**Background**

Builders and users of vacuum systems join large pipes with ISO-K flanges. The two flanges are held together on a centring ring and elastomer seal by separate clamps spaced around the rim. We need a double claw clamp for the DN 160, 200 and 250 sizes. Fitters place eight per joint, often at arm's length, and open the joints again for service.

**Goals**

- Close the joint with at least 1.5 kN per clamp; the largest joint needs 12 kN in all.
- Open to at least 30 mm between the claws, to pass over both rims before the seal is squeezed.
- Stay in one piece while being fitted and removed, and need only one hand tool. Fitters carry 200 mm spanners and pull up to 80 N.
- Suffer no lasting damage at that pull on any joint within tolerance.
- Weigh no more than 100 g.

**Constraints**

- Flanges to ISO 1609: outside diameters 180, 240 and 290 mm, 12 mm thick. The claw groove in each back is 2 mm deep and runs from 2.5 to 7.5 mm inside the rim.
- The centring ring holds the flanges 3.9 mm apart. Each flange thickness, groove depth and the ring may vary by 0.1 mm.
- When tight, the clamp may stand 25 mm outside the rim, and take 25 mm along the rim and 60 mm along the pipe.
- Clean-room air, isopropanol wiping, bake-out at 150 °C. No zinc or cadmium coatings, no paint, and no burrs or flaking.
- 20,000 clamps a year, at a direct cost of no more than €5 each.
- The maker is a vacuum-fittings firm with turning, milling, sawing, press work, welding, finishing and cleaning. It buys castings, forgings, mouldings, extrusions, fasteners and surface treatments from outside.

**Design reasoning**

## What the joint and the fitter impose

**1. Take the load from the spanner.** 80 N at 200 mm is 16 Nm. With a usual torque factor of 0.2, an M10 screw then pulls 16 / (0.2 × 0.010) = 8 kN. The joint needs only 1.5 kN per clamp, so the clamp may lose much of the pull on the way. It must survive all of it.

**2. Work to the groove floors.** Between them the joint measures 2 × (12 − 2) + 3.9 = 23.9 mm. Five sizes, each 0.1 mm out, make that 23.4 to 24.4 mm. The rims measure 27.9 mm over their outer faces. The clamp must adapt to 1 mm of scatter.

## Pulling beside the rim

**3. Two jaws and one bolt.** The bolt runs parallel to the pipe, just outside the rims, and draws two hooked jaws together. A one-piece C-frame with a pressing screw has fewer pieces, but its tip must enter a 5 mm groove. 8 kN on a 5 mm tip is 407 MPa, turning on the flange itself. That would mar the flange and shed particles.

**4. Thread one jaw and use no nut.** The tight clamp is 56.9 mm long over the bolt head. An 8.4 mm nut behind the same jaw would make it 65.3 mm, beyond the 60 mm allowed, and would need a second spanner.

**5. Give the head jaw a heel.** The lips bear 14.9 mm to one side of the bolt. If the bolt alone resisted the tilt from 3 kN there, its thread root would see 3,000 × 14.9 / 53 mm³ = about 840 MPa, against a proof stress of 450. A heel behind the bolt, centred 8.85 mm from it, bears on the other jaw and acts as fulcrum. With the jaws square, the lips get 8 × 8.85 / (8.85 + 14.9) = 3.0 kN and the heel 5.0 kN.

A heel farther back would give the lips more. For half the bolt's force it must sit 14.9 mm behind the bolt, which puts the jaw's back 26.6 mm outside the rim. The limit is 25 mm, and 3 kN is already twice the need.

**6. Let the lips land first.** The heel stands 3.3 mm proud, so the closed lip gap is 23.7 mm. On a nominal joint the lips land 0.2 mm before the heel. The head jaw then rocks by 0.2 / 23.75, about half a degree, until the heel bears. On a joint under 23.7 mm the heel lands first, and the jaw rocks the other way until the lips bear. Its 11 mm hole gives the 10 mm bolt room for this.

A flat heel would then bear on its 0.8 mm corner. On the thinnest joint it carries about 6 kN, or 300 N per mm of width. With 38,700 MPa as the contact modulus of aluminium on aluminium, the peak pressure would be √(300 × 38,700 / (π × 0.8)) = about 2,100 MPa, which marks the tapped jaw. The heel's face is therefore crowned to a 30 mm radius. That lowers the peak to 350 MPa, and the alloy starts to yield under a line contact only near 1.7 × 240 = 410 MPa.

## Fitting a straight claw into a round groove

**7. Reach 7.3 mm, lip 3.8 mm thick.** With the rim against the throat, the lip lies 3.5 to 7.3 mm inside it, within the groove's 2.5 to 7.5 mm. The lip is straight and the groove curved. On the 180 mm flange, a 20 mm wide jaw has 0.6 mm of play in all. At the permitted 25 mm width, only 0.3 mm would remain.

**8. Lip 2.3 mm proud.** This is 0.3 mm more than the groove's depth, so the lip bears on the floor and the arm clears the rim.

**9. Arm 10 mm thick.** At 3 kN the bending stress at the throat is 3,000 × 5.4 / (20 × 10² / 6) = 49 MPa. On the thickest joint I estimate 4.5 kN at the lips, which gives 73 MPa. An 8 mm arm would see 76 and 114 MPa, and the skin of its root radius might yield even on a nominal joint. The root has a 0.8 mm radius, as the rim must come close to the throat. A sharp rim meets this radius about 0.2 mm early, and the lip still fits the groove.

## Jaws cut like slices from a bar

**10. Aluminium 6061-T6.** The two jaws weigh about 48 g, and the clamp 85 g. Steel jaws of the same shape would bring it to about 175 g, well over the limit. Plastic would creep under constant load at 150 °C. The alloy yields at 240 MPa and takes a clear anodised finish, which does not flake like paint.

**11. Extrude the section and saw it to width.** Hook, lip and heel are all one outline, so the die forms them for 40,000 jaws a year. Milling from solid would cut that outline on every piece, which the €5 aim does not favour. Die casting would need draft, its bearing faces would still need machining, and common casting alloys yield near 160 MPa.

Extrusion asks for one section throughout and radii of at least 0.4 mm. That is the radius inside the lip; most other corners have 0.8 mm, and the outer hook has 6 mm for a smooth outside.

**12. Buy two dies.** Milling the heel off a shared section would leave a sharp back corner on the tapped jaw. A second die gives that corner its radius.

## A bolt that may bend

**13. M10 × 45, fully threaded, stainless A2-70.** At 8 kN the tension is 8,000 / 58 = 138 MPa, which leaves room for bending. An M8 at the same torque would carry 273 MPa before any bending. The full thread makes the shank slender, so it flexes as the jaw rocks.

Tight, the bolt has 17 mm in the thread and ends 5.5 mm inside the jaw. Open to 34 mm, it still has 6.9 mm, over four turns. A 40 mm bolt would keep only 1.9 mm, little more than one turn.

**14. Rely on friction for locking.** The thread's lead angle is atan(1.5 / (π × 9.03)) = 3°, well below a usual friction angle of about 10°.

**15. A plain washer, 21 mm across and 2 mm thick.** It spreads the load and keeps the turning head off the anodised face. The 6 mm hook radius starts just outside its edge.

## Making

- **Head jaw:** saw the heeled bar to 20 mm. In one set-up, skim 0.2 mm of stock from lip and heel, the heel's crown in close passes with a ball-nosed cutter, drill 11 mm and countersink both ends, the far one with a back-chamfering tool. The 13.5 mm step from lip to the top of the crown should hold 0.05 mm, since the take-up is only 0.2 mm.
- **Tapped jaw:** saw the plain bar to 20 mm. In one set-up, skim lip and inner face, drill, countersink both ends likewise and tap M10 right through, so that the tap can run out.
- **Both:** tumble the edges, wash and clear anodise, with the thread masked.
- **Bought:** bolt and washer, both stainless. The bolt's head is 15 mm across flats, not the usual 16, and must be ordered so.

## Assembly

1. Wash the jaws and blow out the holes.
2. Slide the washer onto the bolt.
3. Pass the bolt through the head jaw from its outer face, lip and heel pointing away from the head.
4. Put a trace of vacuum-compatible lubricant on the thread, against galling.
5. Hold the tapped jaw lip to lip with the head jaw and run the bolt in.
6. Check that it turns freely, and bag the clamp.

## Check against the brief

- **Flange fit, DN 160 to 250:** met; the tightest, DN 160, leaves 0.6 mm of play.
- **Closing force, 1.5 kN:** to be tested. It is 3.0 kN with the jaws square; I estimate 2.0 kN on the thinnest joint.
- **Opening, 30 mm:** met, 34 mm.
- **One piece, one tool:** one tool, met; one piece, met only up to that opening and missed beyond it. Nothing stops the bolt from being screwed right out, and the jaws are parted by hand, as there is no spring. Before release the bolt needs a stop that keeps it in the tapped jaw even when backed off hard, yet lets the lips open to 30 mm. At that opening the clamp measures 63 mm from the bolt's head to the back of the tapped jaw. A stop on the bolt's tip beyond that jaw would still stand as far from the head when the clamp is tight, where only 60 mm is allowed. It must therefore sink into the jaw, and how to do this without weakening the arm's root has still to be worked out.
- **No lasting damage on any joint:** missed. Toward either end of the 23.4 to 24.4 mm between groove floors I expect the bolt's thread roots to yield, and at 24.4 mm it takes a slight set. The skin of the arm's root radius may also yield once, most likely on the thickest joint. This is the price of a fixed heel and a plain washer. Before release the bolt's head needs a seat that lets the jaw tilt. Its friction must be low enough for the jaw to turn under load, and it may add no more than 2.6 mm to the clamp's length. The lips need a crown like the heel's. Flat as drawn, they bear on their 0.8 mm corners when the jaw tilts, and 3 kN there gives √(150 × 38,700 / (π × 0.8)) = about 1,500 MPa even on an aluminium flange. A trial at 16 Nm on the thinnest and thickest joints must then leave no set or marks. The model still lacks this seat, the lips' crown and the bolt's stop.
- **Space:** met. With all play it stands under 22 mm outside the rim, is under 22 mm wide over the washer, and is 57.4 mm long on the thickest joint.
- **Mass, 100 g:** met, 85 g.
- **150 °C:** to be tested; the aluminium grows more than the bolt and adds to its load. How much it adds, and what the alloy still bears when hot, must be worked out first.
- **Cleanliness:** no zinc or cadmium coatings and no paint, met; isopropanol wiping, met for the anodised aluminium and stainless steel, which it does not attack, while a thread lubricant that withstands it has still to be chosen; freedom from burrs and flaking, to be tested.
- **€5 at 20,000 a year:** not costed. Extruded bar, one set-up per jaw, bought fasteners and no nut serve it.

Two limits lie outside the brief. Flanges with shallower grooves need a longer heel. In deep cold the jaws shrink more than the bolt, and much of the preload goes.

design.py (build123d, millimetres) builds the pieces and their assembly, and ends with product, the parts list, where each made piece names the folder of its shop programs. Its other words: bodies: what moves as one, the first standing still; joints: a tree, each at 0 in the pose drawn; after: joints that move first; stops: copies that meet at the end of a range; order: each copy with the way it comes from, and how far; show: about six seconds of the product at work; stands: false if it is held, hung or bolted down; comes_out: pulls right out; part_of: the larger machine; yearly: how many are made in a year; spec: the ratings, loads, sizes and flows of such a product.

FILE: design.py
"""ISO-K double claw clamp, DN 160 to 250: two extruded jaws drawn together by one bolt."""
from build123d import *


# The joint that is clamped: two ISO-K160 to 250 flanges (ISO 1609) and their centring ring
FLANGE_T = 12
GROOVE_DEPTH = 2
RING_WEB = 3.9
GRIP = 2 * (FLANGE_T - GROOVE_DEPTH) + RING_WEB

# Both jaws. Origin: the bolt's axis at the outer face; the bolt runs along +Y, the hook lies at -X
JAW_WIDTH = 20
JAW_LENGTH = 22.5
JAW_HEIGHT = 27.8
BACK_X = 11
ARM_T = 10
REACH = 7.3  # throat to hook: pushed home, the lip is over the ISO-K claw groove, 2.5 to 7.5 inside the rim
LIP_T = 3.8  # the straight lip has 0.6 of play in the curved groove of ISO-K160
LIP_PROUD = 2.3  # bears on the groove's floor, so that the arm clears the rim
HOOK_R = 6
CORNER_R = 0.8
LIP_ROOT_R = 0.4  # the least radius of an extrusion die
ARM_ROOT_R = 0.8  # no die leaves it sharp; twice the least radius, for strength
EDGE_R = 0.2
BODY_DEPTH = JAW_HEIGHT - REACH
THROAT_X = BACK_X - BODY_DEPTH
HOOK_X = BACK_X - JAW_HEIGHT
LIP_X = HOOK_X + LIP_T / 2
LIP_Y = ARM_T + LIP_PROUD

# Head jaw
HEEL_T = 4.3
HEEL_CROWN_R = 30  # the heel bears on this when the jaw tilts, not on a corner
HEEL_SAG = HEEL_CROWN_R - (HEEL_CROWN_R ** 2 - (HEEL_T / 2) ** 2) ** 0.5
TAKE_UP = 0.2  # the lips land this much before the heel, for the scatter of flanges and ring
HEEL_PROUD = GRIP - TAKE_UP - 2 * (JAW_LENGTH - LIP_Y)  # the heel is the jaws' fulcrum
CLEARANCE_D = 11  # ISO 273 medium; lets the jaw rock onto its heel
CLEARANCE_SINK_D = 11.5

# Tapped jaw
THREAD_D = 10  # M10 x 1.5 - 6H, through
PITCH = 1.5
THREAD_SINK_D = 10.5

# Bolt (the M10 head of ASME B18.2.3.1M, for a 15 spanner) and washer (BS 4320 form A)
BOLT_LENGTH = 45
BOLT_THREAD = BOLT_LENGTH - 2 * PITCH  # fully threaded, so that it flexes as the head jaw rocks
TIP_CHAMFER = 0.6
HEAD_AF = 15
HEAD_H = 6.4
HEAD_FACE_D = 14  # the round bearing face under the head
HEAD_FACE_H = 0.4
WASHER_D = 21
WASHER_BORE = 10.5
WASHER_T = 2

HEEL_GAP = 2
HEAD_TURN = 2
AXIS_Z = WASHER_D / 2
TAPPED_Y = 2 * JAW_LENGTH + HEEL_PROUD + HEEL_GAP
LIP_GAP = TAPPED_Y - 2 * LIP_Y
ENGAGED = BOLT_LENGTH - WASHER_T - (TAPPED_Y - JAW_LENGTH)

# Use
OPEN_GAP = 34  # the lips pass over both rims
DEG_PER_MM = 360 / PITCH
SHUT_TURN = HEEL_GAP * DEG_PER_MM
GRIP_TURN = (LIP_GAP - GRIP) * DEG_PER_MM
OPEN_TURN = (LIP_GAP - OPEN_GAP) * DEG_PER_MM
OPEN_SLIDE = HEEL_GAP + OPEN_GAP - LIP_GAP
TORQUE_NM = 16
LIP_NEWTONS = 3000  # of 8 kN in the bolt, with the jaws square; the heel takes the rest


def corners(sketch, *points):
    return [sketch.vertices().sort_by_distance((x, y, 0))[0] for x, y in points]


def jaw_section(heel, stock=0):
    """Body, arm and lip, and on the head jaw a heel. The extruded bar has stock on the faces that bear."""
    with BuildSketch() as section:
        with Locations((THROAT_X, 0)):
            Rectangle(BODY_DEPTH, JAW_LENGTH + (0 if heel else stock), align=Align.MIN)
        with Locations((HOOK_X, 0)):
            Rectangle(JAW_HEIGHT, ARM_T, align=Align.MIN)
            Rectangle(LIP_T, LIP_Y + stock, align=Align.MIN)
        if heel:
            top = JAW_LENGTH + HEEL_PROUD + stock
            with BuildLine():
                crown = ThreePointArc((BACK_X - HEEL_T, top - HEEL_SAG), (BACK_X - HEEL_T / 2, top),
                                      (BACK_X, top - HEEL_SAG))
                Polyline(crown @ 1, (BACK_X, JAW_LENGTH), (BACK_X - HEEL_T, JAW_LENGTH), crown @ 0)
            make_face()
        radii = {(HOOK_X, 0): HOOK_R, (THROAT_X, ARM_T): ARM_ROOT_R, (HOOK_X + LIP_T, ARM_T): LIP_ROOT_R}
        fillet([v for v in section.vertices() if v not in corners(section, *radii)], CORNER_R)
        for point, radius in radii.items():
            fillet(corners(section, point), radius)
    return section.sketch


def jaw(section, hole_d, sink_d):
    """A length of bar with tumbled edges and a through hole, countersunk at both ends."""
    with BuildPart() as part:
        extrude(section, amount=JAW_WIDTH / 2, both=True)
        fillet(part.edges().filter_by(Plane.XY), EDGE_R)
        with Locations(Plane.XZ, Plane.ZX.offset(JAW_LENGTH)):
            CounterSinkHole(hole_d / 2, sink_d / 2, counter_sink_angle=90)
    return part.part


def make_head_jaw():
    return jaw(jaw_section(heel=True), CLEARANCE_D, CLEARANCE_SINK_D)


def make_tapped_jaw():
    return jaw(jaw_section(heel=False), THREAD_D, THREAD_SINK_D)


def make_bolt():
    with BuildPart() as part:
        with BuildSketch(Plane.XY.offset(HEAD_FACE_H)):
            RegularPolygon(HEAD_AF / 2, 6, major_radius=False)
        extrude(amount=HEAD_H - HEAD_FACE_H)
        fillet(part.edges(), EDGE_R)
        with BuildSketch():
            Circle(HEAD_FACE_D / 2)
        extrude(amount=HEAD_FACE_H)
        with BuildSketch():
            Circle(THREAD_D / 2)
        extrude(amount=-BOLT_LENGTH)
        chamfer(part.edges().sort_by(Axis.Z)[0], TIP_CHAMFER)
    return part.part


def make_washer():
    with BuildPart() as part:
        with BuildSketch():
            Circle(WASHER_D / 2)
            Circle(WASHER_BORE / 2, mode=Mode.SUBTRACT)
        extrude(amount=WASHER_T)
        fillet(part.edges().filter_by(GeomType.CIRCLE).group_by(SortBy.RADIUS)[-1], EDGE_R)
    return part.part


if __name__ == "__main__":
    assembly = Compound(children=[
        Location((0, 0, AXIS_Z)) * make_head_jaw(),  # Head jaw-1
        Location((0, TAPPED_Y, AXIS_Z), (180, 0, 0)) * make_tapped_jaw(),  # Tapped jaw-1
        Location((0, 0, AXIS_Z), (90, 0, 0)) * make_washer(),  # Washer-1
        Location((0, -WASHER_T, AXIS_Z), (90, 0, -HEAD_TURN)) * make_bolt(),  # Bolt-1
    ])

product = {
    "name": "ISO-K double claw clamp, DN 160 to 250",
    "yearly": 20000,
    "pieces": {  # the jaws are clear anodised
        "Head jaw": {"folder": "head_jaw", "material": "aluminium 6061-T6", "finish": "aluminium"},
        "Tapped jaw": {"folder": "tapped_jaw", "material": "aluminium 6061-T6", "finish": "aluminium",
                       "threads": [{"male": False, "d": THREAD_D, "pitch": PITCH,
                                    "from": [0, JAW_LENGTH, 0], "to": [0, 0, 0]}]},
        "Bolt": {"bought": "hexagon bolt M10 x 45, fully threaded, 15 across flats, stainless A2-70",
                 "material": "stainless steel 304", "finish": "stainless", "grams": 33,
                 "threads": [{"male": True, "d": THREAD_D, "pitch": PITCH,
                              "from": [0, 0, BOLT_THREAD - BOLT_LENGTH], "to": [0, 0, -BOLT_LENGTH]}]},
        "Washer": {"bought": "plain washer M10, 10.5 x 21 x 2, BS 4320 form A, stainless A2",
                   "material": "stainless steel 304", "finish": "stainless", "grams": 4},
    },
    # The washer is loose on the shank, and goes with the head jaw here
    "bodies": {"tapped jaw": ["Tapped jaw-1"], "bolt": ["Bolt-1"], "head jaw": ["Head jaw-1", "Washer-1"]},
    "joints": [
        {"name": "tighten", "type": "screw", "on": "tapped jaw", "moves": "bolt", "pitch": PITCH,
         "at": [0, TAPPED_Y - JAW_LENGTH, AXIS_Z], "axis": [0, 1, 0],
         "range": [-ENGAGED * DEG_PER_MM, SHUT_TURN], "comes_out": True},
        # The head jaw is captive on the shank; on a joint, the flanges keep it from turning and sliding.
        # Its slide grows as the bolt is backed off, and is given for the open clamp
        {"name": "jaw", "type": "turn-slide", "on": "bolt", "moves": "head jaw",
         "at": [0, 0, AXIS_Z], "axis": [0, 1, 0], "range": [0, OPEN_SLIDE], "after": {"tighten": OPEN_TURN}},
    ],
    "stops": [
        {"joint": "tighten", "at": SHUT_TURN, "between": ["Head jaw-1", "Tapped jaw-1"]},
        {"joint": "jaw.slide", "at": 0, "between": ["Washer-1", "Bolt-1"]},
        {"joint": "jaw.slide", "at": OPEN_SLIDE, "between": ["Head jaw-1", "Tapped jaw-1"]},
    ],
    "order": [
        {"put": ["Bolt-1"]},
        {"put": ["Washer-1"], "from": [0, 1, 0], "travel": BOLT_LENGTH + 5},
        {"put": ["Head jaw-1"], "from": [0, 1, 0], "travel": BOLT_LENGTH + 15},
        {"put": ["Tapped jaw-1"], "from": [0, 1, 0], "travel": BOLT_LENGTH + 25},  # screwed on
    ],
    "show": [{"move": {"tighten": turn, "jaw.turn": -turn}, "seconds": seconds}
             for turn, seconds in [(OPEN_TURN, 2.5), (GRIP_TURN, 3), (0, 1)]],
    "stands": False,  # in use it hangs on the flanges' rims
    "part_of": "ISO-K vacuum flange joint",
    "spec": {
        # Each lip sits in the claw groove of an ISO-K160, 200 or 250 flange
        "mates": [["Head jaw-1", "ISO-K160 claw", [LIP_X, LIP_Y, AXIS_Z], [0, 1, 0]],
                  ["Tapped jaw-1", "ISO-K160 claw", [LIP_X, TAPPED_Y - LIP_Y, AXIS_Z], [0, -1, 0]]],
        "vacuum": [], "wetted": [],  # the clamp stays in room air; the pressures are the joint's, absolute
        "mbar": 1e-7, "bar": 2.5, "bake_c": 150, "range_c": [-196, 150],
        "size": [JAW_HEIGHT, TAPPED_Y + WASHER_T + HEAD_H, WASHER_D], "grams": 85,
        "loads": [{"joint": "tighten", "newton_metres": TORQUE_NM},
                  {"on": "Head jaw-1", "newtons": LIP_NEWTONS, "way": [0, -1, 0], "at": [LIP_X, LIP_Y, AXIS_Z]},
                  {"on": "Tapped jaw-1", "newtons": LIP_NEWTONS, "way": [0, 1, 0],
                   "at": [LIP_X, TAPPED_Y - LIP_Y, AXIS_Z]}],
    },
}
